**Kick-off: six-axis heavy payload arm**

Our customer runs car body lines, operates its own robots and pays for every repair and lost shift. It needs a floor-mounted six-axis arm for spot welding guns and panel grippers. We plan 300 arms a year.

**Work**
- Payload is 165 kg, centred up to 200 mm in front of the tool face and 150 mm to the side, held anywhere in the working range.
- The wrist centre must reach at least 2,350 mm out from the vertical turning axis.
- One station stands directly behind the arm and must be reached from either side.
- Main joints turn at 75°/s or more, wrist joints at 150°/s or more.
- Repeatability is ±0.3 mm.

**What it meets**
- Tools use the bolt circle, pin and centring bore of ISO 9409-1-125-6-M10.
- The floor has four M20 anchors at 500 x 492 mm, the 500 in the direction the arm faces.
- The customer's cabinet supplies 200 V three-phase servo drives, 24 V for brakes, and 5 kW averaged over a cycle.
- Two air supplies at 6 bar are needed on the upper part of the arm, where the customer mounts valves.

**Running and repair**
- The hall has weld spatter, dust and grease.
- The arm weighs at most 1,400 kg without tool, so that the hall crane can place it.
- A replacement arm must stand within 0.5 mm of the old one at its foot.
- A failed motor is changed on the line within two hours.
- With power off the arm stays where it is. Staff must be able to free one joint at a time without the cabinet.
- Crews want to run each arm under load before its tools arrive.

**Cost**
Build cost should be 32,000 euros or less without the cabinet.

Processes and suppliers are open.

---

## What 165 kg at arm's length asks

I put the shoulder axis 310 mm ahead of the turning axis and 640 mm up. The lower arm is 1,075 mm long. The wrist centre lies 1,280 mm along the forearm, whose line runs 215 mm above the elbow axis. With the lower arm 75° forward, the reach is 310 + 1,075 sin 75° + √(1,280² + 215²) = 2,646 mm.

The load's centre lies √(420² + 150²) = 446 mm from the wrist centre. It asks 165 x 9.81 x 0.446 = 722 N m of the wrist, and 165 x 9.81 x 1.744 = 2,820 N m of the elbow. At the shoulder it makes 4,500 N m at full reach. The moving links add about 6,000 N m there, so the shoulder has some 10,500 N m to hold.

## Holding the shoulder with springs

A motor and reducer for 10,500 N m would be an extra, larger size for one joint. A counterweight on a half-metre arm would need 6,900 / (9.81 x 0.5) = 1,400 kg, which is the whole mass limit. I choose a spring balancer behind the shoulder.

Four nested springs of about 80 N/mm together pull with 11 kN when the arm is upright. A further 230 mm of travel brings them to 29 kN at full forward lean. There the pull acts 237 mm from the axis and gives 6,900 N m.

The spring has almost no lever when the arm is upright, so the worst load comes at a moderate lean. I estimate 5,160 N m there, with the load centred 250 mm off the flange. The drive is rated at 5,400 N m. That margin is too thin and calls for a larger reducer. The motor can stay, so axes 1 to 3 share one, which serves both the cost aim and the customer's spares shelf.

## Keeping the wrist motors off the wrist

Motors in the wrist would need no long shafts. But three of 10 kg each, 1.3 m out, add 380 N m to a shoulder that has almost nothing to spare. They sit over the elbow instead, and drive three concentric shafts through the forearm.

The forearm is a cast tube of 138 mm with a 9 mm wall. Gravity bends it with about 3.1 kN m near its root: 3.1 kN m / 110 cm³ = 28 MPa. Spur pairs feed the shafts, and mitre gears turn the drive into the wrist. The price is that the wrist axes are coupled, and the controller has to compensate.

## What turns each joint

All reducers are bought cycloidal units whose own angular-contact bearings carry the joint, so no separate main bearing has to be fitted and set. Only the wrist's fork has a ball bearing on its other side as well. Axes 1 to 3 have 5 kW motors of 24 N m, the wrist 2 kW motors of 9.5 N m. I allow 80 % efficiency, and 75 % on axis 6.

- **Axis 1:** 58:1 behind a 24:76 gear pair gives 3,500 N m rated and 11,000 N m peak. With about 2,900 kg m² at full stretch, the peak reaches 125°/s in about 0.6 s.
- **Axis 2:** 270:1 would give 5,180 N m against the estimated 5,160, which is under 1 % in hand. At 300:1 the motor gives 24 x 300 x 0.8 = 5,760, and the reducer's rating of 5,400 sets the limit.
- **Axis 3:** 250:1 gives 4,800 N m against about 4,400.
- **Axes 4 and 5:** about 120:1 gives 910 N m against 722 plus the fork's own weight. The 188 left over would hold 87 kg at the tool face, more than the whole fork weighs.
- **Axis 6:** 81:1 gives 570 N m against 165 x 9.81 x 0.15 = 243.

## A full turn with the cables inside

Cables beside the base would wrap round it in a full turn. They rise through the middle of axis 1 instead, in a sleeve of 90 mm bore. The motor therefore stands 150 mm off the axis and drives a hollow reducer.

A fixed stop has width, so it would end the travel short of a half turn each way. I use a lever that the turntable's dog tips over, 26° to either side. It stops the arm 2° past the half turn in both directions. Axes 2 and 3 end on bolted steel blocks that meet polyurethane buffers.

## Iron castings, split where our machines need it

Welded steel boxes would need cutting, jigs and stress relief for every arm. At 300 a year a pattern pays, so the structure is sand-cast ductile iron with 1 to 1.5° of draft and 3 mm of stock on machined faces. Cores make the lower arm a hollow box with 12 mm walls. Halfway up, gravity bends it with about 7.1 kN m: 7.1 kN m / 380 cm³ = 19 MPa.

Turntable, shoulder and balancer cheeks would be too large for our machines as one casting, so they are four, bolted and dowelled. The elbow is split into a side plate and a gearbox for the same reason. Their dowel holes are reamed through both pieces, so these pieces stay together as numbered sets.

The three long drive shafts are 42CrMo4 and the gears case-hardened 16MnCr5. The mitre gears are bought, as we have no bevel gear generator.

## Cables, air and freeing a joint

Six power leads, six encoder leads and two 8 mm air hoses form one 50 mm bundle. Seven rubber-lined clips and a clamp hold it. It loops outside behind the shoulder and elbow, where it has room to bend but is open to spatter, so a wrap of aramid cloth, which isn't in the model, covers it there. The forearm carries no cable.

Every motor has a brake. Six sunken buttons on the connector plate release them one at a time. A 24 V battery on the connector box feeds the buttons, as someone may be pinned when no supply is at hand. Its 1.4 Ah hold a main joint's brake open for 1.4 / 1.1 = 1.3 hours. It can't be recharged, so it is changed every five years and after long use. For planned work a 24 V service supply can be plugged in. A sign below the buttons warns that a freed joint can drop or be lifted by the springs.

## Building it and changing parts

The base goes on a 19 mm floor plate, and the site's anchors pass through both. Two 8 mm dowels in the plate enter a hole and a slot of 8.1 mm in the foot, as holes of 8.4 mm would let two arms differ by 0.4 mm. The plate stays on the floor when an arm is exchanged. Its weight alone might let it shift while the anchors are undone, so two sunk M12 screws of its own hold it, which need two sockets in the floor. The brief gives only the four anchors, so the customer has still to agree to these.

Then come reducer 1, the turntable, the shoulder and the cheeks. The lower arm goes in with its two reducers already fitted, followed by the balancer. Next are the elbow, the nested gears, the forearm and the wrist, and last the remaining motors and the harness.

Each motor is held by four screws from outside. Motors 2 and 3 also have a draw screw, reached through a plug in the lower arm. The arm must be slung or resting first, because the brake leaves with the motor. At full lean the springs lift an empty, stretched arm with 6,900 - 6,000 = 900 N m. With the forearm folded up, its own 4,400 - 165 x 9.81 x 1.77 = 1,500 N m about the elbow drops out and the lift grows to about 2,400, so axes 2 and 3 need bolted locks that hold both ways. With the arm upright, two screws in place of the balancer's vent filters push its piston off, so that the eye pin comes out unloaded.

## Check against the brief

- **Payload:** the drives of axes 1 and 4 to 6 meet it by calculation; the tilting load on the reducers' bearings is to be checked with their maker. Axis 2 misses a safe margin: it has about 5 % in hand, and the springs' force can vary by more than that, or heavier links use it up. Reducer 2 has to be a size larger, rated for the 5,760 N m that the motor gives, about 12 % above the 5,160. Its seats in the shoulder and lower arm have to be worked out, and the axis then tested with the full 165 kg. Axis 3 isn't shown to meet it: its 9 % in hand rests on an estimate, so its load has to be worked out from the links as drawn before release. If they use the margin up, it needs a higher ratio and a larger reducer too.
- **Reach:** met, 2,646 mm against 2,350.
- **Station behind:** met, ±180°.
- **Speed:** met at 79°/s or more on the main axes, against 75, and 175°/s or more on the wrist, against 150. Full load and top speed go together only for moments: at 75°/s, axis 2 would ask over 8 kW of a 5 kW motor. The motor's torque curve has to show that it gives these 21.5 N m at 3,750 rpm.
- **Repeatability:** to be tested.
- **Tool face and anchors:** met, with six M10 on 125 mm, a 10 mm pin hole and an 80 mm bore, and with 22 mm anchor holes at 500 x 492 mm.
- **Supply:** 200 V met by the motors, and 24 V by their brakes, which draw 3 x 1.1 + 3 x 0.55 = 4.95 A; the 5 kW average is to be tested on a real cycle.
- **Air:** two lines to the elbow, met; pressure drop to be tested.
- **Mass:** the budget is 1,310 kg with floor plate and test weight, or about 1,140 kg for the arm. The links as drawn add up to nearer 1,245 kg. Both are under 1,400; to be weighed.
- **Replacement within 0.5 mm:** to be tested. The dowels' play lets two arms differ by 0.1 mm, which leaves 0.4 for the hole positions, and the plate's own screws keep it from shifting during the exchange.
- **Motor change in two hours:** missed on axes 2 and 3, which have no locks. Their form, seats and bolts have to be worked out for 5,160 N m on axis 2 and 4,400 on axis 3, at any angle at which a motor can fail. The other four motors are to be tested. A damaged casting from a numbered set costs more, as its partner has to be reamed again or replaced too.
- **Holding joints:** every motor has a brake. The shoulder's needs at least 5,160 / 300 = 17 N m and the elbow's 4,400 / 250 = 18 N m, to be tested on the bought motor.
- **Freeing joints:** met, one joint at a time, with the 24 V battery at the base and no cabinet.
- **Spatter and dust:** the joints are sealed, and the balancer's vents have sintered filters. The outside cable loops are the weak spot in spite of their wrap; the life of loops and filters is to be tested.
- **Running under load:** met with a test weight of about 100 kg, which doesn't prove the full payload.
- **Cost:** not costed, so the 32,000 euros are open until castings, machining and bought parts are priced. Two motor sizes, the balancer and cast iron serve it.

The model below has neither the locks nor the larger reducer 2, and I hold its release for both, and until axis 3's load is worked out.

design.py (build123d, millimetres) builds the pieces and their assembly, and ends with product, the parts list, where each made piece names the folder of its shop programs. Its other words: bodies: what moves as one, the first standing still; joins: how the copies of a body hold; joints: a tree, each at 0 in the pose drawn; stops: copies that meet at the end of a range; loops: pins that close a linkage; couples: gears, screws, belts and cables; followers: pushed along until they touch; springs: their two ends; cables: drawn only; order: each copy with the way it comes from, and how far; show: about six seconds of the product at work; stands: false if it is held, hung or bolted down; mounted: what a wall, door or bench holds; pushed: stays until it is moved on; yearly: how many are made in a year; spec: the ratings, loads, sizes and flows of such a product; drives: what moves each axis; tools: tool points with their payload; tolerances: datums, sizes and fits that matter, by piece. Part 1 of 5:

FILE: design.py
"""Six-axis industrial arm for 165 kg, on its floor plate and with its test weight."""

import math
from collections import defaultdict, namedtuple
from functools import cache

from build123d import *


# ---------------------------------------------------------------- skeleton
# The arm points to -x; the motors are on its -y side and the lower arm on its +y side.
SHOULDER_AT = (-310, 640)  # axis 2: x, z
LOWER_ARM = 1075  # axis 2 to axis 3
ELBOW_RISE = 215  # axis 3 to the forearm's line
FOREARM = 1280  # axis 3 to the wrist centre, along the forearm
HAND = 220  # wrist centre to the tool flange
LEAN, ELBOW_BEND, WRIST_ROLL, WRIST_BEND, TOOL_TURN = 6, -53.5, 15, -43.5, -52

FLOOR = Location()
LOWER = Pos(SHOULDER_AT[0], 0, SHOULDER_AT[1]) * Rot(0, LEAN, 0)
UPPER = LOWER * Pos(0, 0, LOWER_ARM) * Rot(0, ELBOW_BEND, 0)
ALONG = UPPER * Pos(0, 0, ELBOW_RISE) * Rot(0, -90, 0)  # z runs out along the forearm, x is up
WRIST = UPPER * Pos(-FOREARM, 0, ELBOW_RISE) * Rot(-WRIST_ROLL, 0, 0)
SWING = WRIST * Rot(0, WRIST_BEND, 0)
TOOL = SWING * Pos(-HAND, 0, 0) * Rot(0, -90, 0) * Rot(0, 0, TOOL_TURN)  # z leaves the flange

# ---------------------------------------------------------------- shop standards
STOCK = 3  # on the machined faces of castings
DRAFT = 1  # degrees, on the walls that a pattern moulds; walls without it are formed by cores
LEAD_IN, SPOT = 1, 1.6  # chamfer on the seats of castings; depth of a spot face
EDGE_BREAK, POINT_CLEAR = 1, 0.5  # chamfer on the cut edges that a hand meets; the cutter's point runs so far outside them
SLIP, LOOSE, CLOSE = 0.03, 0.2, 0.05  # off a shaft that slides in; off a large spigot; off a spigot that centres gears
TIGHT, FREE, GLUED = 0.012, 0.015, 0.02  # a bearing is tight on one ring only; the other slides, or is set in retaining compound
BACKLASH = 0.12  # off each tooth
# Cap screws are class 12.9 and go in with threadlocker, as does the piston; a flange or screw head over grease that has no O-ring gets liquid sealant
PITCH = {3: 0.5, 4: 0.7, 5: 0.8, 6: 1, 8: 1.25, 10: 1.5, 12: 1.75, 16: 2, 20: 2.5, 24: 3}
CORE = {3: 2.5, 4: 3.3, 5: 4.2, 6: 5, 8: 6.8, 10: 8.5, 12: 10.2, 16: 14, 20: 17.5, 24: 21}
CLEAR = {3: 3.4, 4: 4.5, 5: 5.5, 6: 6.6, 8: 9, 10: 11, 12: 13.5, 16: 17.5, 20: 22}
HEAD = {4: (7, 3), 5: (8.5, 4), 6: (10, 5), 8: (13, 6), 10: (16, 8), 12: (18, 10), 16: (24, 14)}  # ISO 4762: head, key
COUNTERBORE = {4: 8, 5: 10, 6: 11, 8: 15, 10: 18, 12: 20, 16: 26, 20: 40}
KEYS = {8: (7, 4, 3.3), 10: (8, 5, 3.3)}  # DIN 6885, by width: height, in the shaft, in the hub
PLUG_THREAD, HUB_PLUG = (10, 1), (22, 1.5)  # grease ports and access holes, DIN 908
PLUG_SEAT = 20  # spot face under a grease plug
ZERO_PIN = 8  # each axis has a pair of reamed holes, which a gauge joins at its zero
WAYS = {"+x": (1, 0, 0), "-x": (-1, 0, 0), "+y": (0, 1, 0), "-y": (0, -1, 0), "+z": (0, 0, 1), "-z": (0, 0, -1)}

# A hole: its mouth, the way into the metal, the drill and its depth; then a thread, a counterbore (d, depth) or a reamer.
Drilled = namedtuple("Drilled", "at along d depth tap tap_depth pitch seat ream", defaults=(0, 0, 0, None, 0))
# A round cut in a casting, made from the side "up": its wall is depth high; open is the hole that is already in its floor.
Round = namedtuple("Round", "up at d floor depth open lead", defaults=(STOCK, 0, False))
# A milled flat, between the limits u and v.
Flat = namedtuple("Flat", "up u v floor depth", defaults=(STOCK,))
# A milled slot, between the centres of its two ends.
Slot = namedtuple("Slot", "up ends width floor depth")
# The broken edge of a cut face; plan is the face's outline.
Rim = namedtuple("Rim", "up plan floor")
Teeth = namedtuple("Teeth", "module count start end")
Keyway = namedtuple("Keyway", "width d start end")
# Involute splines, centred on their flanks. They run from the shaft's tip to a relief for the hob, which ends at the shoulder.
Splines = namedtuple("Splines", "module count tip shoulder")
HOB_RUN_OUT = {0.5: 7, 1: 10, 1.5: 16}  # by module
SPLINE_ANGLE, SPLINE_PLAY = 25, 0.04  # the play is a share of the module; the shop has no hob of 30 degrees


# ---------------------------------------------------------------- features
def point(axis, u, v, level):
    """u and v are the other two coordinates, in the order x, y, z."""
    return {"x": (level, u, v), "y": (u, level, v), "z": (u, v, level)}[axis[-1]]


def polar(radius, angle, centre=(0, 0)):
    return (centre[0] + radius * math.cos(math.radians(angle)), centre[1] + radius * math.sin(math.radians(angle)))


def ring_of(radius, count, first=0, centre=(0, 0)):
    return [polar(radius, first + 360 * k / count, centre) for k in range(count)]


def grid_of(us, vs):
    return [(u, v) for u in us for v in vs]


def both(size):
    return (-size, size)


def mirrored(half):
    """An outline from its half on one side of the u axis."""
    return half + [(u, -v, *corner) for u, v, *corner in reversed(half)]


def outline(points):
    """A face through (u, v); a third number rounds that corner, or chamfers it if negative."""
    with BuildSketch() as shape:
        Polygon(*[p[:2] for p in points], align=None)
        for u, v, size in (p for p in points if len(p) == 3):
            corner = shape.vertices().sort_by_distance((u, v, 0))[0]
            fillet(corner, size) if size > 0 else chamfer(corner, -size)
    return shape.sketch


def oblong(us, vs, corner=0):
    return outline([(u, v, corner) if corner else (u, v) for u, v in ((us[0], vs[0]), (us[1], vs[0]), (us[1], vs[1]), (us[0], vs[1]))])


def disc(d, at=(0, 0)):
    with BuildSketch() as shape:
        with Locations(at):
            Circle(d / 2)
    return shape.sketch


def stadium(d, start, end):
    with BuildSketch() as shape:
        SlotCenterPoint(((start[0] + end[0]) / 2, (start[1] + end[1]) / 2), end, d)
    return shape.sketch


def plane_at(axis, level):
    return {"x": Plane.YZ.offset(level), "y": Plane.XZ.offset(-level), "z": Plane.XY.offset(level)}[axis[-1]]


def prism(axis, shape, start, end, edges=(0, 0), taper=0, true_at=None, mode=Mode.ADD):
    """Extrudes a sketch along an axis; edges are the radii round its two ends. With a taper, it has the sketch's size at the start, or at true_at."""
    plane = plane_at(axis, start)
    way = Axis((0, 0, 0), Vector(WAYS["+" + axis]) * math.copysign(1, end - start))
    with BuildPart() as solid:
        extrude(plane * shape, amount=abs(end - start), dir=way.direction)
        if taper:
            draft(solid.faces().sort_by(way)[1:-1], Plane(point(axis, 0, 0, start if true_at is None else true_at), z_dir=way.direction), taper)
        for side, radius in zip((0, -1), edges):
            if radius:
                fillet(solid.faces().sort_by(way)[side].edges(), radius)
    add(solid.part, mode=mode)


def parted(axis, shape, parting, ends, edges=(0, 0), mode=Mode.ADD):
    """A prism that lies in both halves of a mould: it narrows from the parting to each end, and a hole widens."""
    with BuildPart() as solid:
        for end, radius in zip(ends, edges):
            prism(axis, shape, parting, end, (0, radius), -DRAFT if mode is Mode.SUBTRACT else DRAFT)
    add(solid.part, mode=mode)


def turned(profile, axis="z", at=(0, 0), mode=Mode.ADD):
    """Revolves a profile of (radius, level) about an axis through at."""
    with BuildPart() as solid:
        revolve(Plane.XZ * outline(profile), axis=Axis.Z)
    add(Plane(point(axis, *at, 0), z_dir=WAYS["+" + axis]).location * solid.part, mode=mode)


def blend(radius):
    """Rounds the root of the feature that was added last."""
    fillet(edges(Select.NEW), radius)


def tapped(at, along, size, depth, pitch=0):
    step = pitch or PITCH[size]
    return Drilled(at, along, size - pitch if pitch else CORE[size], depth + math.ceil(2 * step), size, depth, pitch)


def tapped_through(at, along, size, wall, pitch=0):
    depth = wall + math.ceil(2 * (pitch or PITCH[size]))
    return Drilled(at, along, size - pitch if pitch else CORE[size], depth + 1, size, depth, pitch)


def clearance(at, along, size, wall, sunk=0):
    return Drilled(at, along, CLEAR[size], wall + 1, seat=(COUNTERBORE[size], sunk) if sunk else None)


def dowel_hole(at, along, d, depth):
    return Drilled(at, along, d - 0.2 if d < 13 else d - 0.5, depth + 3, ream=d)


def zero_hole(at, along, depth=6):
    return dowel_hole(at, along, ZERO_PIN, depth)


def head_land(up, ends, top, floor, edge):
    """Where no spot-facer reaches, the seat of a row of screw heads is cut with the side of an end mill."""
    return Flat(up, ends, (top - SPOT, top + 18), floor, abs(edge - floor))


def grease_port(at, along, depth):
    size, pitch = PLUG_THREAD
    return Drilled(at, along, size - pitch, depth, size, 12, pitch)


def spot_faced(port):
    return port._replace(depth=port.depth + SPOT, tap_depth=port.tap_depth + SPOT, seat=(PLUG_SEAT, SPOT))


def inward(up):
    return tuple(-c for c in WAYS[up])


def drill(holes):
    tools = []
    for hole in holes:
        r = (hole.ream or hole.d) / 2
        steps = ([hole.seat] if hole.seat else []) + ([(hole.tap, hole.tap_depth)] if hole.tap else []) + [(2 * r, hole.depth)]
        profile, level = [(0, -1)], -1
        for d, depth in steps:
            profile += [(d / 2, level), (d / 2, depth)]
            level = depth
        with BuildPart() as tool:
            turned(profile + [(hole.d / 2, hole.depth)] * bool(hole.ream) + [(0, hole.depth + 0.3 * hole.d)])
        tools.append(Plane(hole.at, z_dir=hole.along).location * tool.part)
    add(tools, mode=Mode.SUBTRACT)


def break_edge(axis, rise, rim):
    """Takes away the track of the chamfer mill."""
    with BuildSketch(mode=Mode.PRIVATE) as track:
        add(rim.plan)
        offset(amount=POINT_CLEAR)
    with BuildPart(mode=Mode.PRIVATE) as vee:
        for taper, mode in ((-45, Mode.ADD), (45, Mode.SUBTRACT)):
            prism(axis, track.sketch, rim.floor - rise * (EDGE_BREAK + POINT_CLEAR), rim.floor + rise * POINT_CLEAR, taper=taper, mode=mode)
    add(vee.part, mode=Mode.SUBTRACT)


def machine(cuts):
    for cut in cuts:
        axis, rise = cut.up[1], 1 if cut.up[0] == "+" else -1
        if isinstance(cut, Rim):
            break_edge(axis, rise, cut)
            continue
        mouth = cut.floor + rise * cut.depth
        if isinstance(cut, Flat):
            prism(axis, oblong(cut.u, cut.v, 8), cut.floor, mouth + rise, mode=Mode.SUBTRACT)
        elif isinstance(cut, Slot):
            prism(axis, stadium(cut.width, *cut.ends), cut.floor, mouth + rise, mode=Mode.SUBTRACT)
        else:
            r, flare = cut.d / 2, LEAD_IN * cut.lead
            wall = [(r, mouth - rise * flare), (r + flare, mouth)] if flare else []
            turned([(0, cut.floor), (r, cut.floor), *wall, (r + flare, mouth + rise), (0, mouth + rise)], axis, cut.at, Mode.SUBTRACT)


def flank(module, count, pressure=20, backlash=BACKLASH):
    """(radius, half the tooth's angle) up one flank of an involute tooth."""
    pitch = module * count / 2
    base, root, tip = pitch * math.cos(math.radians(pressure)), pitch - 1.25 * module, pitch + 1.05 * module

    def involute(r):
        angle = math.acos(min(base / r, 1))
        return math.tan(angle) - angle

    half = (math.pi * module / 2 - backlash) / (2 * pitch) + involute(pitch)
    first = max(base, root)
    radii = [first + (tip - first) * share for share in (0, 0.1, 0.3, 0.6, 1)]
    return [(r, half - involute(r)) for r in [root] * (root < base) + radii]


def tip_radius(teeth):
    return teeth.module * (teeth.count / 2 + 1)


def hobbed(teeth, **form):
    """Takes away the gaps that the hob cuts; the first tooth points along +x."""
    side = flank(teeth.module, teeth.count, **form)
    near, far = ([polar(r, middle + way * math.degrees(half)) for r, half in side] for middle, way in ((0, 1), (360 / teeth.count, -1)))
    with BuildSketch(mode=Mode.PRIVATE) as gap:
        with BuildLine():
            for run in (near, far):
                Spline(*run[-5:])
                if len(run) > 5:
                    Line(run[0], run[1])
            ThreePointArc(near[0], polar(side[0][0], 180 / teeth.count), far[0])
            Polyline(near[-1], polar(side[-1][0] + teeth.module, 180 / teeth.count), far[-1])
        make_face()
    with BuildSketch(mode=Mode.PRIVATE) as gaps:
        with PolarLocations(0, teeth.count):
            add(gap.sketch)
    prism("z", gaps.sketch, teeth.start, teeth.end, mode=Mode.SUBTRACT)


def spur_gear(profile, teeth):
    turned(profile)
    hobbed(teeth)


def crest(splines):
    return splines.module * (splines.count + 1.9) / 2


def hub_bore(splines):
    return splines.module * splines.count / 2


def spline_relief(splines):
    """Its two ends and its diameter."""
    length = math.copysign(HOB_RUN_OUT[splines.module], splines.tip - splines.shoulder)
    return sorted((splines.shoulder, splines.shoulder + length)), splines.module * (splines.count - 2.5) - 0.1


def spline_teeth(splines):
    return Teeth(splines.module, splines.count, *sorted((splines.tip, splines.shoulder)))


def shaft_splines(splines):
    (start, end), d = spline_relief(splines)
    turned([(d / 2, start), (d, start), (d, end), (d / 2, end)], mode=Mode.SUBTRACT)
    hobbed(spline_teeth(splines), pressure=SPLINE_ANGLE, backlash=SPLINE_PLAY * splines.module)


def broach_outline(splines):
    side = flank(splines.module, splines.count, SPLINE_ANGLE, -SPLINE_PLAY * splines.module)
    (r0, a0), (r1, a1) = side[-2:]
    half = [(r, math.degrees(a0 + (a1 - a0) * (r - r0) / (r1 - r0))) for r in (hub_bore(splines) - 0.1 * splines.module, crest(splines) + 0.15 * splines.module)]
    tooth = [(r, -a) for r, a in half] + half[::-1]
    return [polar(r, 360 * k / splines.count + a) for k in range(splines.count) for r, a in tooth]


def hub_splines(splines, start, end):
    prism("z", outline(broach_outline(splines)), start, end, mode=Mode.SUBTRACT)


def shaft_keyway(way):
    floor, half = way.d / 2 - KEYS[way.width][1], way.width / 2
    prism("x", stadium(way.width, (0, way.start + half), (0, way.end - half)), floor, way.d, mode=Mode.SUBTRACT)


def hub_keyway(way):
    prism("z", oblong((0, way.d / 2 + KEYS[way.width][2]), both(way.width / 2)), way.start, way.end, mode=Mode.SUBTRACT)


def hexagon(across_flats):
    return outline(ring_of(across_flats / math.sqrt(3), 6))


# ---------------------------------------------------------------- servo motors (bought)
# z = 0 is the flange; the shaft points to +z and the power socket to +x. Lengths run back from the flange.
# Spigots and bolt circles are the standard ones; the main motors are ordered with a long shaft
Motor = namedtuple("Motor", "side flange stator brake length encoder spigot bolts bolt shaft reach collar key end_screw socket_at")
MAIN_MOTOR = Motor(180, 20, 171, 215, 260, 122, 114.3, 200, 12, 35, 110, 58, Keyway(10, 35, 64, 104), 12, 140)
WRIST_MOTOR = Motor(130, 13, 140, 186, 250, 92, 110, 145, 8, 24, 40, 7, Keyway(8, 24, 11, 36), 8, 164)
Plug = namedtuple("Plug", "thread nut body rise bend leg")  # angled screw plugs: the cable leaves along +x
MAIN_PLUG, WRIST_PLUG, SIGNAL_PLUG = Plug(34, 44, 34, 84, 36, 84), Plug(26, 34, 26, 46, 18, 74), Plug(22, 30, 22, 56, 24, 72)
SOCKET_THREAD = 12  # length that a plug's nut takes
MAIN_POWER_SOCKET = ((104, 0, -MAIN_MOTOR.socket_at), "+x")
MAIN_SIGNAL_SOCKET = ((72, 0, -238), "+x")
WRIST_POWER_SOCKET = ((70, 0, -WRIST_MOTOR.socket_at), "+x")
WRIST_SIGNAL_SOCKET = ((0, 24, -254), "-z")
RING_CORD, RING_GROOVE, SPIGOT_GROOVE = 3, (4, 2.3), (4.15, 2.3)  # O-rings, and the width and depth of their grooves


def motor_bolts(motor, centre=(0, 0)):
    return ring_of(motor.bolts / 2, 4, 45, centre)


def motor_ring(motor):
    return math.ceil(motor.spigot) + 5


def face_groove(bore, level, way):
    r, (width, depth) = (bore + RING_CORD) / 2, RING_GROOVE
    turned([(r - width / 2, level), (r + width / 2, level), (r + width / 2, level + way * depth), (r - width / 2, level + way * depth)], mode=Mode.SUBTRACT)


def spigot_groove(d, start):
    width, depth = SPIGOT_GROOVE
    turned([(d / 2 - depth, start), (d / 2 + 1, start), (d / 2 + 1, start + width), (d / 2 - depth, start + width)], mode=Mode.SUBTRACT)


def spigot_ring(d):
    return d - 5


def motor_section(motor, less):
    """Square, with a channel down each corner for the driver."""
    half, notch = motor.side / 2 - less, motor.bolts / math.sqrt(8) - 1.2 * motor.bolt
    corner = [(half, notch - 4, 4), (notch + 5, notch, 6), (notch, notch + 5, 6), (notch - 4, half, 4)]
    return outline([(u * c - v * s, u * s + v * c, r) for c, s in ((1, 0), (0, 1), (-1, 0), (0, -1)) for u, v, r in corner])


def socket(seat, plug, root):
    (x, y, z), way = seat
    axis, rise = way[1], 1 if way[0] == "+" else -1
    level, at = (x, (y, z)) if axis == "x" else (z, (x, y))
    half = plug.nut / 2 + 2
    prism(axis, oblong((at[0] - half, at[0] + half), (at[1] - half, at[1] + half), 4), root, level)
    prism(axis, disc(plug.thread, at), level, level + rise * SOCKET_THREAD)


@cache
def motor_stator(motor):
    with BuildPart() as stator:
        prism("z", oblong(both(motor.side / 2), both(motor.side / 2), motor.side / 12), -motor.flange, 0, (2, 0))
        prism("z", motor_section(motor, 2), -motor.stator, -motor.flange)
        turned([(0, 0), (motor.spigot / 2 - SLIP / 2, 0), (motor.spigot / 2 - SLIP / 2, 5, -1), (0, 5)])
        for y in (-0.22 * motor.side, 0, 0.22 * motor.side):  # cooling flutes
            for side in both(motor.side / 2 - 2):
                prism("z", disc(5, (y, side)), 12 - motor.stator, -motor.flange - 10, mode=Mode.SUBTRACT)
        if motor is MAIN_MOTOR:
            socket(MAIN_POWER_SOCKET, MAIN_PLUG, motor.side / 2 - 4)
        else:  # rating plate
            prism("x", oblong(both(16), (-78, -42), 2), motor.side / 2 - 3, motor.side / 2 - 1.2)
        journal, gap = (motor.shaft + 5) / 2 + 0.03, 0.27 * motor.side + 1
        turned([(0, 6), (journal, 6), (journal, -motor.flange - 10), (gap, -motor.flange - 10), (gap, 14 - motor.stator), (journal, 14 - motor.stator),
                (journal, -motor.stator), (0, -motor.stator)], mode=Mode.SUBTRACT)
        face_groove(motor_ring(motor), 0, -1)
        for at in motor_bolts(motor):
            prism("z", disc(CLEAR[motor.bolt], at), -motor.flange, 0, mode=Mode.SUBTRACT)
    return stator.part


@cache
def motor_brake(motor):
    with BuildPart() as brake:
        prism("z", motor_section(motor, 3.5), -motor.brake, -motor.stator, (2.5, 1))
        if motor is WRIST_MOTOR:
            socket(WRIST_POWER_SOCKET, WRIST_PLUG, motor.side / 2 - 6)
        for at in ring_of(0.47 * motor.side, 4, 45 + 24):  # the tie screws' heads
            prism("z", disc(motor.bolt - 1, at), -motor.brake - 4, -motor.brake, (0.6, 0))
        r = 0.3 * motor.side + 1
        turned([(0, -motor.stator), (r, -motor.stator), (r, -motor.stator - 14), (9, -motor.stator - 14), (9, -motor.brake), (0, -motor.brake)], mode=Mode.SUBTRACT)
    return brake.part


@cache
def motor_encoder(motor):
    with BuildPart() as encoder:
        r = motor.encoder / 2
        turned([(9, -motor.brake), (r + 3, -motor.brake), (r + 3, -motor.brake - 7, 1), (r, -motor.brake - 7), (r - 1, -motor.length, 7), (0, -motor.length),
                (0, -motor.brake - 26), (30, -motor.brake - 26), (30, -motor.brake - 10), (9, -motor.brake - 10)])
        if motor is MAIN_MOTOR:
            socket(MAIN_SIGNAL_SOCKET, SIGNAL_PLUG, r - 12)
            for at in ring_of(r - 1, 4, 45):  # the cap's screw bosses
                prism("z", disc(15, at), -motor.length + 12, -motor.brake, (3, 0))
            with BuildPart(mode=Mode.PRIVATE) as fin:
                prism("y", outline([(r - 4, -motor.brake - 6), (r + 3, -motor.brake - 6), (r + 2, 9 - motor.length), (r - 4, 6 - motor.length)]), -1.5, 1.5)
            add([Rot(0, 0, side + step) * fin.part for side in (90, 180, 270) for step in range(-27, 28, 9)])
            prism("z", oblong((-20, 14), both(12), 2), -motor.length - 0.8, 1 - motor.length)  # rating plate
        else:
            socket(WRIST_SIGNAL_SOCKET, SIGNAL_PLUG, 4 - motor.length)
    return encoder.part


def rotor_hole(motor):
    return tapped((0, 0, motor.reach), inward("+z"), motor.end_screw, 2.5 * motor.end_screw)


@cache
def motor_rotor(motor):
    """Shaft, magnets, brake disc and code disc."""
    with BuildPart() as rotor:
        shaft, journal, magnets, lining = (motor.shaft - SLIP) / 2, (motor.shaft + 5) / 2, 0.27 * motor.side, 0.3 * motor.side
        front, back = -motor.flange - 10.1, 14.1 - motor.stator
        turned([(0, motor.reach), (shaft, motor.reach, -1), (shaft, motor.collar), (journal, motor.collar), (journal, front), (magnets, front), (magnets, back),
                (journal, back), (journal, -motor.stator - 4), (lining, -motor.stator - 4), (lining, -motor.stator - 12), (8, -motor.stator - 12),
                (8, -motor.brake - 16), (27, -motor.brake - 16), (27, -motor.brake - 18), (0, -motor.brake - 18)])
        shaft_keyway(motor.key)
        drill([rotor_hole(motor)])
    return rotor.part


@cache
def angled_plug(plug):
    with BuildPart() as shell:
        neck, r = plug.rise - plug.bend, plug.body / 2
        turned([(plug.thread / 2, 0), (plug.nut / 2, 0, -1), (plug.nut / 2, SOCKET_THREAD + 8, -2), (r, SOCKET_THREAD + 8), (r, neck), (0, neck),
                (0, SOCKET_THREAD + 1), (plug.thread / 2, SOCKET_THREAD + 1)])
        revolve(Plane.XY.offset(neck) * disc(plug.body), axis=Axis((plug.bend, 0, neck), (0, 1, 0)), revolution_arc=90)
        gland = plug.bend + 0.5 * (plug.leg - plug.bend)
        turned([(0, plug.bend), (r, plug.bend), (r, plug.bend + 6), (r + 2.5, plug.bend + 6, -1), (r + 2.5, gland, -1), (r - 3, gland), (r - 3, plug.leg, -1), (0, plug.leg)],
               "x", (0, plug.rise))
    return shell.part


# ---------------------------------------------------------------- cycloidal reducers (bought)
# z = 0 is the carrier's face and the unit lies toward +z. Its two angular-contact bearings carry the joint.
# Unit 1 is sealed below and open to its gear room above; unit 4 is sealed at both ends and has its own two ports.
Reducer = namedtuple("Reducer", "ratio carrier body flange_d flange length set_back bore case_bolts case_bolt face_bolts face_bolt seal")
J1_MOTOR_AT = polar(150, -78)
J1_FACE_BOLTS = [p for p in ring_of(160, 16, 11.25) if max(abs(p[0] - J1_MOTOR_AT[0]), abs(p[1] - J1_MOTOR_AT[1])) > 110]  # none under the motor
REDUCERS = {
    1: Reducer(58, 370, 410, 476, (68, 93), 150, 10, 150, ring_of(222, 16, 11.25), 12, J1_FACE_BOLTS, 12, 280),
    2: Reducer(300, 306, 328, 376, (63, 95), 140, 10, 56, ring_of(176, 24, 7.5), 12, ring_of(136, 16), 16, 225),
    3: Reducer(250, 254, 284, 326, (52, 80), 125, 10, 56, ring_of(152, 24, 7.5), 10, [polar(110, a + b) for a in range(0, 360, 90) for b in (-15, 0, 15)], 16, 165),
    4: Reducer(45, 180, 204, 244, (49, 67), 99, 4, 76, ring_of(112, 16, 11.25), 8, ring_of(76, 12, 15), 10, 115),
    5: Reducer(69, 150, 196, 244, (42, 60), 72, 4, 30, ring_of(111, 12, 15), 8, [polar(64, a) for a in range(45, 316, 30)], 10, 95),
    6: Reducer(56, 124, 146, 180, (31, 45), 62, 2, 26, ring_of(81, 12, 15), 8, ring_of(50, 12, 15), 8, 70),
}
REDUCER_TAP = 2  # depth of a carrier's threads, in diameters
J1_GREASE = (22, 109)  # the inlet of unit 1, between two O-rings: off the middle, and under the carrier's face
CASE_GROOVES = {1: [J1_GREASE[1] - 12, J1_GREASE[1] + 8]} | {k: [REDUCERS[k].flange[1] + 4] for k in (2, 3, 5, 6)}  # for the O-rings in the seat
J2_GREASE = 106  # radius of the way through carrier 2
J4_PORTS = [grease_port((*polar(REDUCERS[4].flange_d / 2, a), sum(REDUCERS[4].flange) / 2), (*polar(-1, a), 0), 26)._replace(seat=(15, 0.5)) for a in (-45, -135)]
CARRIER_PILOTS, PILOT_HEIGHT = {4: 100, 5: 86}, 4  # they centre the wrist body
J3_DOWEL = (106, 45)  # radius and angle; carrier 3 centres the elbow, and this one dowel clocks it
END_SHIELDS = {2: 140, 5: 83}  # where the case is the output, a shield on it steadies the input's far end


def reducer_case(k):
    unit = REDUCERS[k]
    with BuildPart() as case:
        r, lip, race = (unit.body - (LOOSE if k < 4 else CLOSE)) / 2, unit.carrier / 2 + 0.04, unit.carrier / 2 + 5
        near, far = unit.flange
        turned([(lip, unit.set_back), (r, unit.set_back, -1), (r, near), (unit.flange_d / 2, near, -1), (unit.flange_d / 2, far, -1), (r, far), (r, unit.length, -1), (lip, unit.length),
                (lip, 0.75 * unit.length + 0.05), (race, 0.75 * unit.length + 0.05), (race, 0.3 * unit.length - 0.05), (lip, 0.3 * unit.length - 0.05)])
        for at in unit.case_bolts:
            prism("z", disc(CLEAR[unit.case_bolt], at), near, far, mode=Mode.SUBTRACT)
        for groove in CASE_GROOVES.get(k, []):
            spigot_groove(unit.body, groove)
        if k == 1:
            prism("y", disc(6, J1_GREASE), lip - 4, r + 1, mode=Mode.SUBTRACT)
        if k == 4:
            drill(J4_PORTS)
        if k in END_SHIELDS:
            under = END_SHIELDS[k]
            turned([(0, under), (lip, under), (lip, unit.length - 1), (lip + 6, unit.length - 1), (lip + 6, under + 2.5, -1), (0, under + 2.5)])
            for at in ring_of(math.hypot(*unit.face_bolts[0]), 12, 45 - WRIST_BEND):  # for the grease, and the carrier's screws
                prism("z", disc(COUNTERBORE[10], at), under, under + 3, mode=Mode.SUBTRACT)
            if k == 2:  # for the draw screw
                prism("z", disc(COUNTERBORE[12]), under, under + 3, mode=Mode.SUBTRACT)
    return case.part


def carrier_threads(k):
    unit = REDUCERS[k]
    return [tapped((x, -y if k == 1 else y, 0), inward("-z"), unit.face_bolt, REDUCER_TAP * unit.face_bolt) for x, y in unit.face_bolts] * (k != 5)


def reducer_carrier(k):
    """The carrier, with the cycloid discs and crankshafts that it holds."""
    unit = REDUCERS[k]
    with BuildPart() as carrier:
        r, hole = (unit.carrier - LOOSE) / 2, unit.bore / 2 + 0.04
        near, far, rib = 0.3 * unit.length, 0.75 * unit.length, 0.85 * unit.length
        turned([(hole, 0), (r, 0, -1), (r, near), (r + 4.5, near), (r + 4.5, far), (r, far), (r, unit.length - 2), (hole, unit.length - 2),
                (hole, rib + 0.05), (hole + 5, rib + 0.05), (hole + 5, far - 0.05), (hole, far - 0.05)])
        face_groove(unit.seal, 0, 1)
        if k in CARRIER_PILOTS:
            pilot = (CARRIER_PILOTS[k] - SLIP) / 2
            turned([(pilot - 3, 0), (pilot - 3, -PILOT_HEIGHT), (pilot, -PILOT_HEIGHT, -0.5), (pilot, 0)])
        if k == 2:
            prism("z", disc(8, (0, J2_GREASE)), 0, unit.length, mode=Mode.SUBTRACT)
        if k == 3:
            drill([dowel_hole((*polar(*J3_DOWEL), 0), inward("-z"), 16, DOWEL_HOLD)])
        if k == 5:
            for at in unit.face_bolts:
                prism("z", disc(CLEAR[unit.face_bolt], at), 0, unit.length, mode=Mode.SUBTRACT)
        else:
            drill(carrier_threads(k))
    return carrier.part


def reducer_input(k):
    """The input gear, with the end that its drive needs."""
    unit, (near_end, far_end) = REDUCERS[k], INPUT_ENDS[k]
    with BuildPart() as gear:
        r, far, rib = unit.bore / 2, 0.75 * unit.length, 0.85 * unit.length
        turned(near_end + [(r, far), (r + 4, far), (r + 4, rib), (r, rib)] + far_end)
        if k in INPUT_HUB_KEYS:
            hub_keyway(INPUT_HUB_KEYS[k])
            drill([draw_hole(k)])
        if k == 4:
            hub_splines(SOCKETS[4], *J4_SOCKET)
        if k in INPUT_SPLINES:
            shaft_splines(INPUT_SPLINES[k])
        if k in INPUT_THREADS:
            drill(INPUT_THREADS[k])
    return gear.part


# ---------------------------------------------------------------- mitre gears
# The shop has no bevel gear generator, so these are hardened catalogue gears
Mitre = namedtuple("Mitre", "count face front back hub")  # the apex is the origin
MITRE_MODULE = 2.5
BEND_MITRE, TURN_MITRE = Mitre(30, 12, 31, 52, 54), Mitre(18, 9.5, 17.5, 34, 26)


@cache
def mitre_gear(mitre, splines):
    pitch, slant, bore = MITRE_MODULE * mitre.count / 2, math.sqrt(0.5), 2 * hub_bore(splines)
    cone = pitch / slant
    toe = 1 - mitre.face / cone
    tip, heel = ((pitch + rise * slant, pitch - rise * slant) for rise in (MITRE_MODULE, -1.6 * MITRE_MODULE))
    side = flank(MITRE_MODULE, mitre.count / slant)
    side.append((side[-1][0] + 1, 0))
    # one gap between two teeth, on the back cone
    rim = [(r, half / slant) for r, half in side] + [(r, 2 * math.pi / mitre.count - half / slant) for r, half in reversed(side)]
    rays = [Vector(r * slant * math.cos(a), r * slant * math.sin(a), 2 * pitch - r * slant) for r, a in rim]
    middle = Vector(*polar(slant, 180 / mitre.count), slant)
    gap = Solid.make_loft([Wire.make_polygon([ray * (share * cone / ray.dot(middle)) for ray in rays]) for share in (toe - 0.03, 1.05)], ruled=True)
    with BuildPart() as gear:
        turned([(bore / 2, mitre.front), (2 * toe * pitch - mitre.front, mitre.front), (toe * tip[0], toe * tip[1]), tip, heel,
                (mitre.hub / 2, heel[1]), (mitre.hub / 2, mitre.back, -0.5), (bore / 2, mitre.back, -0.5)])
        add([Rot(0, 0, 360 * k / mitre.count) * gap for k in range(mitre.count)], mode=Mode.SUBTRACT)
        hub_splines(splines, mitre.front - 1, mitre.back)
    return gear.part


# ---------------------------------------------------------------- standard parts
BEARINGS = {"6001": (12, 28, 8), "6201": (12, 32, 10), "6003": (17, 35, 10), "6903": (17, 30, 7), "6806": (30, 42, 7), "6006": (30, 55, 13),
            "6008": (40, 68, 15), "6810": (50, 65, 7), "6811": (55, 72, 9), "6915": (75, 105, 16)}  # bore, outside, width
WASHERS = {5: (18, 2), 6: (22, 2), 8: (28, 3), 12: (44, 4)}  # DIN 440, on the shafts' ends: outside, thickness


@cache
def bearing_ring(name, outer):
    bore, outside, width = BEARINGS[name]
    with BuildPart() as ring:
        split, lip = bore / 2 + 0.16 * (outside - bore), outside / 2 - 0.14 * (outside - bore)
        if outer:  # with the balls and their seals
            turned([(split + 0.04, 0.6), (lip, 0.6), (lip, 0), (outside / 2, 0, -0.3), (outside / 2, width, -0.3), (lip, width), (lip, width - 0.6), (split + 0.04, width - 0.6),
                    (split + 0.04, 0.7 * width), (split - 0.7, width / 2), (split + 0.04, 0.3 * width)])
        else:
            turned([(bore / 2, 0, -0.3), (split, 0), (split, 0.3 * width), (split - 0.74, width / 2), (split, 0.7 * width), (split, width), (bore / 2, width, -0.3)])
    return ring.part


@cache
def cap_screw(size, length):
    head, key = HEAD[size]
    with BuildPart() as screw:
        turned([(0, -length), (size / 2, -length, -min(0.6, size / 8)), (size / 2, 0), (head / 2, 0), (head / 2, size, -size / 12), (0, size)])
        prism("z", hexagon(key), 0.45 * size, size, mode=Mode.SUBTRACT)
    return screw.part


def hexagon_head(across_flats, height):
    with BuildPart() as head:
        prism("z", hexagon(across_flats), 0, height)
        corner = across_flats / math.sqrt(3) + 0.2
        turned([(0, 0), (corner, 0, -0.06 * across_flats), (corner, height, -0.06 * across_flats), (0, height)], mode=Mode.INTERSECT)
    return head.part


@cache
def make_foot_bolt():
    with BuildPart() as bolt:
        add(hexagon_head(30, 12.5))
        turned([(0, -40), (10, -40, -0.6), (10, 0), (0, 0)])
    return bolt.part


def nut(size, across_flats, height):
    with BuildPart() as part:
        add(hexagon_head(across_flats, height))
        prism("z", disc(size), 0, height, mode=Mode.SUBTRACT)
    return part.part


def sleeve(bore, outside, length):
    with BuildPart() as part:
        turned([(bore / 2, 0), (outside / 2, 0), (outside / 2, length), (bore / 2, length)])
    return part.part


def end_washer(size):
    return sleeve(CLEAR[size], *WASHERS[size])


def pin(d, length, chamfer_size):
    with BuildPart() as part:
        turned([(0, 0), (d / 2, 0, -chamfer_size), (d / 2, length, -chamfer_size), (0, length)])
    return part.part


def make_tie_rod():
    with BuildPart() as rod:
        turned([(0, -TIE_ROD), (10, -TIE_ROD, -0.6), (10, 0), (0, 0)])
    return rod.part


def parallel_key(width, length):
    with BuildPart() as key:
        prism("x", stadium(width, (0, width / 2), (0, length - width / 2)), 0, KEYS[width][0])
    return key.part


def o_ring(bore):
    with BuildPart() as ring:
        Torus((bore + RING_CORD) / 2, RING_CORD / 2)
    return ring.part


def lip_seal(shaft, outside, width):
    r, room = shaft / 2, (outside - shaft) / 2
    with BuildPart() as seal:
        case = [(0.93, 0), (1, 0.1), (1, 0.9), (0.93, 1), (0.76, 1), (0.72, 0.28)]
        lip = [(0.3, 0.28), (0.3, 0.95), (0.23, 0.95), (-0.01, 0.72), (0.2, 0.28), (0.22, 0)]
        turned([(r + a * room, b * width) for a, b in case] + [(r + a * width, b * width) for a, b in lip])
    return seal.part


@cache
def make_eye_bolt():
    with BuildPart() as bolt:
        turned([(0, -27), (8, -27, -1.2), (8, 0), (17.5, 0), (17.5, 5.4), (4, 12), (0, 12)])
        with Locations(Location((0, 0, 30.5), (90, 0, 0))):
            Torus(24.5, 7)
    return bolt.part


@cache
def make_grease_plug():
    with BuildPart() as plug:
        turned([(0, -8), (5, -8, -0.6), (5, 0), (7, 0), (7, 3, -0.4), (0, 3)])
        prism("z", hexagon(5), -2, 3, mode=Mode.SUBTRACT)
    return plug.part


def make_hub_plug():
    with BuildPart() as plug:
        turned([(0, -14), (11, -14, -1), (11, 0), (13.5, 0), (13.5, 4, -0.5), (0, 4)])
        prism("z", hexagon(10), -4, 4, mode=Mode.SUBTRACT)
    return plug.part


BUFFER, BUFFER_PLATE, BUFFER_SCREWS = (58, 20, 36), 4, both(17)  # polyurethane on a steel plate: long, thick, wide


@cache
def make_stop_pad():
    with BuildPart() as pad:
        prism("z", oblong(both(BUFFER[0] / 2), both(BUFFER[2] / 2), 4), 0, BUFFER[1], (0, 3))
        drill([clearance((x, 0, BUFFER[1]), inward("+z"), 6, BUFFER[1], BUFFER[1] - BUFFER_PLATE) for x in BUFFER_SCREWS])
    return pad.part


def make_rod_end_body():
    with BuildPart() as body:
        prism("y", disc(60), -11, 11, (3, 3))
        turned([(0, -25.7), (13.9, -25.7), (13.4, -32), (12, -37), (12, -94, -1.4), (0, -94)])
        Sphere(21.46, mode=Mode.SUBTRACT)
    return body.part


def make_rod_end_ball():
    with BuildPart() as ball:
        Sphere(21.43)
        Box(50, ROD_END_WIDTH, 50, mode=Mode.INTERSECT)
        prism("y", disc(EYE_PIN), -20, 20, mode=Mode.SUBTRACT)
    return ball.part


def make_trunnion_bush():
    with BuildPart() as bush:
        turned([(20, -2), (26.5, -2), (26.5, 0), (22, 0), (22, 14, -0.5), (20, 14)])
    return bush.part


def make_shaft_circlip():
    """DIN 471, 40 x 1.75."""
    with BuildPart() as clip:
        prism("z", disc(44.6, (0.9, 0)), 0, 1.75)
        prism("z", oblong((-24, -17), both(7.8), 2), 0, 1.75)
        prism("z", disc(37.5), 0, 1.75, mode=Mode.SUBTRACT)
        prism("z", oblong((-26, 0), both(2.8)), 0, 1.75, mode=Mode.SUBTRACT)
        for y in both(5.3):
            prism("z", disc(2.5, (-21.2, y)), 0, 1.75, mode=Mode.SUBTRACT)
    return clip.part


BUNDLE, CLIP_REACH, CLIP_RISE = 50, 37, 28  # across the tied harness; its middle, from a clip's screw and above its foot


def make_harness_clip():
    """DIN 3016, rubber-lined. Its screw is the origin, and the harness runs along y."""
    with BuildPart() as clip:
        prism("y", disc(BUNDLE + 5, (CLIP_REACH, CLIP_RISE)), -7.5, 7.5)
        prism("z", outline([(-8, -7.5, 4), (CLIP_REACH, -7.5), (CLIP_REACH, 7.5), (-8, 7.5, 4)]), 0, 2)
        prism("y", disc(BUNDLE, (CLIP_REACH, CLIP_RISE)), -8, 8, mode=Mode.SUBTRACT)
        prism("z", disc(CLEAR[6]), 0, 2, mode=Mode.SUBTRACT)
    return clip.part


def clip_place(at, up, toward):
    return Plane(at, x_dir=toward, z_dir=WAYS[up]).location


def clip_hole(place):
    return tapped(tuple(place.position), tuple(-place.z_axis.direction), 6, 13)


def make_cable_gland():
    with BuildPart() as gland:
        prism("z", hexagon(15), 0, 3.5)
        turned([(0, -8), (6, -8, -0.8), (6, 5.5), (8.3, 5.5, -0.5), (8.3, 22, 4), (0, 22)])
        prism("z", disc(4.2), -8, 22, mode=Mode.SUBTRACT)
    return gland.part


def make_button_cap():
    """Its stem hangs from a diaphragm, just above the button."""
    stem = BOARD_STANDOFF - BUTTON_HEIGHT - BUTTON_GAP
    with BuildPart() as cap:
        turned([(0, -stem), (1.5, -stem), (1.5, 0.5), (2.7, 0.5), (2.7, -4.5), (3.7, -4.5, -0.5), (3.7, 0), (5.5, 0), (5.5, 1.5, 1), (0, 1.5)])
    return cap.part


def make_earth_lug():
    with BuildPart() as lug:
        prism("z", disc(10), 0, 1.2)
        prism("z", oblong((0, 16), both(2.5)), 0, 1.2)
        turned([(0, 8), (2.5, 8), (2.5, 16), (0, 16)], "x", (0, 3))
        prism("z", disc(5.3), 0, 1.2, mode=Mode.SUBTRACT)
    return lug.part


UNION_THREAD, UNION_LENGTH = (16, 1), 26


def make_air_union():
    """Takes 8 mm tube at both ends."""
    with BuildPart() as union:
        prism("z", hexagon(19), 0, 5)
        turned([(0, -UNION_LENGTH), (8, -UNION_LENGTH, -0.6), (8, 0), (6.5, 0), (6.5, 14, -1), (0, 14)])
        turned([(0, -UNION_LENGTH), (4.05, -UNION_LENGTH), (4.05, -10), (3, -10), (3, -2), (4.05, -2), (4.05, 14), (0, 14)], mode=Mode.SUBTRACT)
    return union.part


def make_window_cap():
    """Rubber-covered sealing cap for an 80 bore."""
    with BuildPart() as cap:
        turned([(0, 0), (40, 0, -0.8), (40, 6, -0.5), (37, 6), (37, 2.5), (0, 2.5)])
    return cap.part


def make_breather():
    """Screwed into the balancer's vents, with a sintered filter."""
    with BuildPart() as breather:
        prism("z", hexagon(17), 0, 5)
        turned([(0, -9), (6, -9, -0.6), (6, 0), (7, 0), (7, 12, -1), (0, 12)])
    return breather.part


def make_air_fitting():
    """Push-in fitting for 8 mm tube, with an M10 x 1 stud."""
    with BuildPart() as fitting:
        prism("z", hexagon(14), 0, 9)
        turned([(0, -8), (5, -8, -0.5), (5, 0), (6.5, 0), (6.5, 20, -1), (0, 20)])
        turned([(0, -8), (3, -8), (3, 5), (4.05, 5), (4.05, 20), (0, 20)], mode=Mode.SUBTRACT)
    return fitting.part


# ---------------------------------------------------------------- floor plate and base
PLATE = 19.05  # the foot bolts hold in it as deep as in a nut
FOOT, FOOT_TOP = (330, 340), 42  # half sizes
FOOT_BOLTS = grid_of(both(222), both(295))
FOOT_DOWELS = grid_of(both(262), both(318))  # two take dowels; all four hold the casting while it is machined
FOOT_FIT, FOOT_SLOT = 8.1, [(262 * s, 318 * s) for s in (0.995, 1.005)]  # over the dowels: a hole on the first, and on the last a slot that points at it
EYES, EYE_SEAT = grid_of(both(300), both(298)), 47
ANCHORS, ANCHOR_D = grid_of(both(250), both(246)), 22  # for the foundation's M20 anchors, which pass through foot and plate and are tightened from above
FLOOR_SCREWS = [(0, y) for y in both(280)]  # for sunk M12 screws into the floor, which hold the plate while an arm is exchanged
BASE_RIM, BASE_TOP, BASE_WALL, BASE_SIDE, BASE_FRONT = PLATE + 3, 178, 13, 337, -332  # it is parted at the rim
BASE_PLAN = mirrored([(BASE_FRONT, -140, 16), (-250, -140, 40), (-172, -222, 45), (-168, -BASE_SIDE, 16), (168, -BASE_SIDE, 16), (172, -222, 45), (215, -196, 30), (300, -196, 16)])
FOOT_PLAN = [(163, FOOT[1], 4), (FOOT[0], FOOT[1], 8), (FOOT[0], 130, 4), (235, 130), (163, 215)]
BOX_BACK, BOX_SIDE, BOX_TOP = 448, 225, 210  # the connector box, cast on
BOX_PLAN = mirrored([(252, -150, 10), (290, -BOX_SIDE, 10), (BOX_BACK - 1, -BOX_SIDE, 6)])
BOX_OPENING = (both(178), (60, 174))
J1_FACE = 300  # the turntable lies on the reducer here
J1_SEAT, J1_SEAT_R = J1_FACE - REDUCERS[1].flange[1], 243
SIDE_PADS, SIDE_HOLES = both(146), (83, 137)  # for the fork-lift brackets
POST_AT, POST_SIDE, POST_TOP, POST_SEAT = (-309, 0), 38, 287, 181
POST_PAD = ((POST_AT[0] - 20, POST_AT[0] + 36), both(70), 8)
POST_DOWELS, J1_ZERO = ring_of(17, 2, 45), (11.5, 266)
# Axis 1 ends at a lever behind the drum. The turntable's dog tips it over against the far flank of its pocket, so both ends lie 2 degrees past the half turn.
LEVER_X, LEVER_PIVOT, LEVER_SIDE, LEVER_LEAN = 259, 162, 30, 26
LEVER_ENDS, LEVER_PIN, LEVER_BOSS = (-18, 114), (16, 60), ((226, 294), both(62), 124)
BRACKET_BOLTS = grid_of((322, 348), (-203, -106))
NAME_PLATE, NAME_SHEET = ((-37, 63), (88, 146)), 0.76
COVER_GASKET, COVER_SHEET = 1.5, 4.76
SQUEEZED = 0.8  # what the screws leave of a flat gasket
COVER_PLAN = (both(206), (34, 200))
COVER_SCREWS = grid_of((-192, -64, 64, 192), (47, 187))
BASE_PORT = grease_port((J1_GREASE[0], -272, J1_FACE - J1_GREASE[1]), inward("-y"), 70)  # inlet of axis 1; the grease leaves at the motor's pedestal
BOX_PAD = (410, -BOX_SIDE - 4)
EARTH_OUTSIDE = tapped((*BOX_PAD, 92), inward("-y"), 8, 12)  # for the site's bonding conductor
EARTH_INSIDE = tapped((LEVER_BOSS[0][1], 30, 144), inward("+x"), 5, 11)
SENSOR_LEAD = (273, -100)
GLAND_HOLE = tapped((*SENSOR_LEAD, BOX_TOP - 2), inward("+z"), 12, 12, 1.5)._replace(depth=62)
BRAKE_PACK_AT, BRAKE_PACK_SCREWS, BRAKE_PACK_FOOT = (389, 175), both(38), 4  # the brake buttons' battery, on the connector box
BASE_CLIP = clip_place((260, -CLIP_REACH, LEVER_BOSS[2]), "-z", (0, 1, 0))  # the harness twists from here up
LEVER_HOLE = Drilled((LEVER_BOSS[0][1], 0, LEVER_PIVOT), inward("+x"), 15.5, LEVER_PIN[1] + 1, ream=LEVER_PIN[0])

FLOOR_PLATE_HOLES = [tapped_through((*at, PLATE), inward("+z"), 20, PLATE) for at in FOOT_BOLTS] + [
    Drilled((*at, PLATE), inward("+z"), 7.8, PLATE + 3, ream=8) for at in FOOT_DOWELS[::3]] + [
    clearance((*at, PLATE), inward("+z"), 12, PLATE, 13) for at in FLOOR_SCREWS]


def floor_plate_blank():
    with BuildSketch() as blank:
        RectangleRounded(2 * FOOT[0] + 6, 2 * FOOT[1] + 6, 10)
        with Locations(*ANCHORS):
            Circle(ANCHOR_D / 2 + 2, mode=Mode.SUBTRACT)
    return blank.sketch


def make_floor_plate():
    with BuildPart() as plate:
        extrude(floor_plate_blank(), amount=PLATE)
        chamfer(plate.faces().sort_by(Axis.Z)[-1].outer_wire().edges(), EDGE_BREAK)
        drill(FLOOR_PLATE_HOLES)
    return plate.part

def base_casting():
    with BuildPart() as base:
        prism("z", outline(BASE_PLAN), BASE_RIM, BASE_TOP, (0, 9), DRAFT)
        prism("z", outline(BOX_PLAN), BASE_RIM, BOX_TOP - 2, (0, 3), DRAFT)
        prism("x", oblong(*COVER_PLAN, 8), BOX_BACK - 10, BOX_BACK)  # land for the connector plate's gasket
        turned([(0, BASE_TOP - 30), (258, BASE_TOP - 30), (256, BASE_TOP + 2), (246, BASE_TOP + 4, 6), (J1_SEAT_R, J1_SEAT + STOCK), (0, J1_SEAT + STOCK)])
        prism("z", oblong((-110, 72), (-BASE_SIDE - 5, -266), 0), BASE_TOP - 12, BASE_TOP + 1, mode=Mode.SUBTRACT)  # hollow in front of the grease port
        prism("y", oblong((0, 44), (BASE_TOP - 16, 205), 8), -272, -230, (3, 0))
        for x, y in grid_of(both(1), both(1)):
            foot = outline([(x * u, y * v, *r) for u, v, *r in FOOT_PLAN])
            prism("z", foot, BASE_RIM, PLATE - STOCK)
            prism("z", foot, BASE_RIM, FOOT_TOP, (0, 2), DRAFT)
        for at in EYES:
            prism("z", disc(44, at), FOOT_TOP - 4, EYE_SEAT + SPOT)
            blend(3)
        for x, y in grid_of(SIDE_PADS, both(1)):
            prism("y", oblong((x - 17, x + 17), (44, 162), 6), y * (BASE_SIDE - 24), y * (BASE_SIDE + 3))
        prism("y", oblong((394, 432), (30, 150), 6), -BOX_SIDE - 4, -BOX_SIDE + 6)
        blend(3)
        prism("z", oblong(*POST_PAD), BASE_TOP - 12, POST_SEAT + STOCK, taper=DRAFT)
        prism("z", oblong((290, 400), (-221, -90), 8), BOX_TOP - 6, BOX_TOP + STOCK)
        blend(3)
        # the room for the harness, open below and behind
        room = offset_outline(BASE_PLAN, -BASE_WALL)
        prism("z", room, PLATE - STOCK - 1, BASE_TOP - 26, taper=DRAFT, true_at=BASE_RIM, mode=Mode.SUBTRACT)
        turned([(0, 140), (236, 140), (236, BASE_TOP - 6, 6), (0, BASE_TOP - 6)], mode=Mode.SUBTRACT)
        prism("z", outline(mirrored([(280, -172, 14), (300, BASE_WALL - BOX_SIDE, 14), (BOX_BACK - 16, BASE_WALL - BOX_SIDE, 14)])), FOOT_TOP - 3, BOX_TOP - 18, (5, 5), DRAFT, mode=Mode.SUBTRACT)
        prism("x", oblong(*BOX_OPENING, 14), BOX_BACK - 20, BOX_BACK + 1, mode=Mode.SUBTRACT)
        prism("z", disc(REDUCERS[1].body - 2 * STOCK), 140, J1_SEAT + STOCK, mode=Mode.SUBTRACT)
        for x, y in grid_of(SIDE_PADS, both(1)):
            prism("y", oblong((x - 15, x + 15), (60, BASE_TOP - 20), 6), y * (BASE_SIDE - 22), y * (BASE_SIDE - 8), (3, 0))
        prism("z", oblong(*LEVER_BOSS[:2], 10), LEVER_BOSS[2], BOX_TOP - 2, (6, 0))
        prism("x", lever_pocket(), LEVER_X - LEVER_SIDE / 2 - 1, LEVER_X + LEVER_SIDE / 2 + 1, mode=Mode.SUBTRACT)
    return base.part


def lever_pocket():
    """Its flanks touch the lever at either lean."""
    low, high = ((Rot(-LEVER_LEAN, 0, 0) * Pos(0, LEVER_SIDE / 2, z)).position for z in (24, 70))
    half = [(high.Y, LEVER_PIVOT + high.Z), (low.Y, LEVER_PIVOT + low.Z), (low.Y + 2, LEVER_PIVOT - 26, 14)]
    return outline(half + [(-u, *rest) for u, *rest in reversed(half)])


def offset_outline(points, amount):
    with BuildSketch() as shape:
        add(outline(points))
        offset(amount=amount)
    return shape.sketch


BASE_CUTS = [
    *[Flat("-z", sorted((x * 152, x * (FOOT[0] + 10))), sorted((y * 120, y * (FOOT[1] + 10))), PLATE, STOCK) for x, y in grid_of(both(1), both(1))],
    Round("+z", (0, 0), 494, J1_SEAT, open=REDUCERS[1].body - 2 * STOCK),
    Round("+z", (0, 0), REDUCERS[1].body, BASE_TOP - 7, J1_SEAT - BASE_TOP + 7, REDUCERS[1].body - 2 * STOCK, True),
    Flat("+z", (POST_AT[0] - 28, POST_AT[0] + 40), both(78), POST_SEAT),
    Flat("+z", (282, 408), (-229, -82), BOX_TOP),
    Slot("+z", FOOT_SLOT, FOOT_FIT, PLATE - 1, FOOT_TOP - PLATE + 1),
    Rim("+z", disc(2 * J1_SEAT_R), J1_SEAT), Rim("+z", oblong(*POST_PAD), POST_SEAT),
]
J1_SEAT_HOLES = [tapped_through((*at, J1_SEAT), inward("+z"), 12, J1_SEAT - BASE_TOP + 6) for at in REDUCERS[1].case_bolts]
FOOT_BOLT_HOLES = [clearance((*at, FOOT_TOP), inward("+z"), 20, FOOT_TOP - PLATE, SPOT) for at in FOOT_BOLTS]
BASE_HOLES = [
    Drilled((*FOOT_DOWELS[0], FOOT_TOP), inward("+z"), 7.9, FOOT_TOP - PLATE + 5, ream=FOOT_FIT),  # with the slot, any base goes over the dowels of any plate
    *[Drilled((*at, FOOT_TOP), inward("+z"), 8.4, FOOT_TOP - PLATE + 5) for at in FOOT_DOWELS[1:3]],
    *FOOT_BOLT_HOLES,
    *[Drilled((*at, FOOT_TOP), inward("+z"), ANCHOR_D, FOOT_TOP - PLATE + 2, seat=(COUNTERBORE[20] - 2, SPOT)) for at in ANCHORS],
    *[tapped_through((*at, EYE_SEAT + SPOT), inward("+z"), 16, EYE_SEAT + SPOT - PLATE)._replace(seat=(38, SPOT)) for at in EYES],
    *J1_SEAT_HOLES,
    tapped((*POST_AT, POST_SEAT), inward("+z"), 10, 19),
    *[dowel_hole((POST_AT[0] + u, POST_AT[1] + v, POST_SEAT), inward("+z"), 6, 10) for u, v in POST_DOWELS],
    LEVER_HOLE,
    *[tapped_through((*at, BOX_TOP), inward("+z"), 8, 18) for at in BRACKET_BOLTS],
    GLAND_HOLE,
    clip_hole(BASE_CLIP),
    Drilled((*BRAKE_PACK_AT, BOX_TOP - 2), inward("+z"), 10, 18),  # for the battery's lead
    *[tapped((BRAKE_PACK_AT[0] + u, BRAKE_PACK_AT[1], BOX_TOP - 2), inward("+z"), 5, 8) for u in BRAKE_PACK_SCREWS],
    *[tapped((x, y * (BASE_SIDE + 3), z), (0, -y, 0), 12, 15) for x, y in grid_of(SIDE_PADS, both(1)) for z in SIDE_HOLES],
    tapped((*BOX_PAD, 133), inward("-y"), 10, 11),
    *[tapped((BOX_BACK, y, z), inward("+x"), 6, 11) for y, z in COVER_SCREWS],
    BASE_PORT, EARTH_OUTSIDE, EARTH_INSIDE,
]


def make_base():
    with BuildPart() as base:
        add(base_casting())
        machine(BASE_CUTS)
        drill(BASE_HOLES)
    return base.part


POST_HEIGHT = POST_TOP - POST_SEAT
POST_SCREW = clearance((0, 0, POST_HEIGHT), inward("+z"), 10, POST_HEIGHT - 1, 12)
POST_HOLES = [*[dowel_hole((*at, 0), inward("-z"), 6, 10) for at in POST_DOWELS], zero_hole((-POST_SIDE / 2, J1_ZERO[0], J1_ZERO[1] - POST_SEAT), inward("-x"), POST_SIDE)]


def make_zero_post():
    """Two dowels set it square. At the zero of axis 1 a pin passes through it into the turntable's dog."""
    with BuildPart() as post:
        prism("z", oblong(both(POST_SIDE / 2), both(POST_SIDE / 2), 3), 0, POST_HEIGHT)
        drill([POST_SCREW, *POST_HOLES])
    return post.part


STOP_LEVER_HOLE = Drilled((LEVER_SIDE / 2, 0, 0), inward("+x"), 15.5, LEVER_SIDE + 3, ream=LEVER_PIN[0] + 0.03)


def make_stop_lever():
    """It bears the drive's peak torque; a crash at speed bends it, and it is then replaced."""
    with BuildPart() as lever:
        prism("z", oblong(both(LEVER_SIDE / 2), both(LEVER_SIDE / 2), 3), *LEVER_ENDS)
        drill([STOP_LEVER_HOLE])
    return lever.part


def make_name_plate():
    with BuildPart() as plate:
        prism("z", oblong(*NAME_PLATE, 3), 0, NAME_SHEET)
    return plate.part


BRACKET_WALL, BRACKET_TOP, BRACKET_FOOT, BRACKET_PARTING = (-176, -126), 300, 223, BOX_TOP + 3
BRACKET_ENDS = (264, 394)
SENSOR_SCREWS, SENSOR_SIZE = (-166, -136), (34, 44, 56)
SENSOR_LEVEL = 266
BRACKET_CUTS = [Flat("-z", (282, 402), (-228, -84), BOX_TOP)]
BRACKET_HOLES = [*[clearance((*at, BRACKET_FOOT), inward("+z"), 8, 13 + STOCK, SPOT) for at in BRACKET_BOLTS],
                 *[tapped_through((BRACKET_ENDS[0], y, SENSOR_LEVEL), inward("-x"), 5, 12) for y in SENSOR_SCREWS]]


def sensor_bracket_casting():
    """It is parted under the wall, whose pocket and sensor seat are formed by a core."""
    with BuildPart() as bracket:
        parted("z", oblong((290, BRACKET_ENDS[1]), (-220, -92), 5), BRACKET_PARTING, (BOX_TOP - STOCK, BRACKET_FOOT))
        prism("z", oblong((BRACKET_ENDS[0] + 1, BRACKET_ENDS[1]), BRACKET_WALL, 5), BRACKET_PARTING, BRACKET_TOP, (0, 3), DRAFT)
        prism("x", oblong((SENSOR_SCREWS[0] - 6, SENSOR_SCREWS[1] + 6), (BRACKET_FOOT - 4, SENSOR_LEVEL + 10), 3), BRACKET_ENDS[0], BRACKET_ENDS[0] + 6)
        prism("y", oblong((BRACKET_ENDS[0] + 12, BRACKET_ENDS[1] - 12), (BRACKET_FOOT + 2, BRACKET_TOP - 12), 6), BRACKET_WALL[0] + 12, BRACKET_WALL[1] + 1, (3, 0), mode=Mode.SUBTRACT)
        with BuildPart(mode=Mode.PRIVATE) as rib:
            prism("z", oblong(both(7.5), (-218, -170)), BRACKET_FOOT - 2, BRACKET_TOP - 4, taper=DRAFT)
            prism("x", outline([(-220, BRACKET_FOOT + 3), (-220, BRACKET_TOP), (-176, BRACKET_TOP)]), -8, 8, mode=Mode.SUBTRACT)
        add([Pos(x, 0, 0) * rib.part for x in (300, 373)])
    return bracket.part


def make_sensor_bracket():
    with BuildPart() as bracket:
        add(sensor_bracket_casting())
        machine(BRACKET_CUTS)
        drill(BRACKET_HOLES)
    return bracket.part


def make_zone_sensor():
    """Inductive block sensor, 4 mm under the skirt; it stands on z = 0."""
    depth, width, height = SENSOR_SIZE
    with BuildPart() as sensor:
        prism("z", oblong((10 - height, 10), both(width / 2), 4), 0, depth, (0, 2))
        for y in both((SENSOR_SCREWS[1] - SENSOR_SCREWS[0]) / 2):
            prism("z", disc(CLEAR[5], (0, y)), 0, depth, mode=Mode.SUBTRACT)
            prism("z", disc(COUNTERBORE[5], (0, y)), 20, depth, mode=Mode.SUBTRACT)
    return sensor.part


# The connector plate lies in (y, z) of the base; its inner face is z = 0. All on it
CONNECTORS = [(-104, 146), (-104, 88)]  # power and brakes; encoders and sensors
CONNECTOR_CUT, CONNECTOR_SCREWS = (108, 35), grid_of(both(65), both(16))  # size 24 B bulkhead housing
BOARD_AT, BOARD_SIZE, BOARD_STANDOFF = (92, 132), (140, 64), 16
BOARD_SCREWS = grid_of((-65, 65), both(27)) + [(0, -27), (0, 27)]
BOARD_BUTTONS = [(-50 + 20 * k, 15) for k in range(6)]
BUTTON_HEIGHT, BUTTON_GAP = 5, 0.6  # of the switches on the board; between each and its cap
GUARD_SHEET, GUARD_WELL, GUARD_SCREWS = 6.35, 14, [(x, BOARD_BUTTONS[0][1]) for x in both(66)]
BATTERY_AT, BATTERY_SCREWS = (-6, 120), both(38)
AIR_INLETS, EARTH_STUD = [(70, 74), (100, 74)], (30, 72)
BRAKE_SIGN = ((24, 160), (90, 128))  # under the buttons: a freed joint can drop or be lifted by the springs
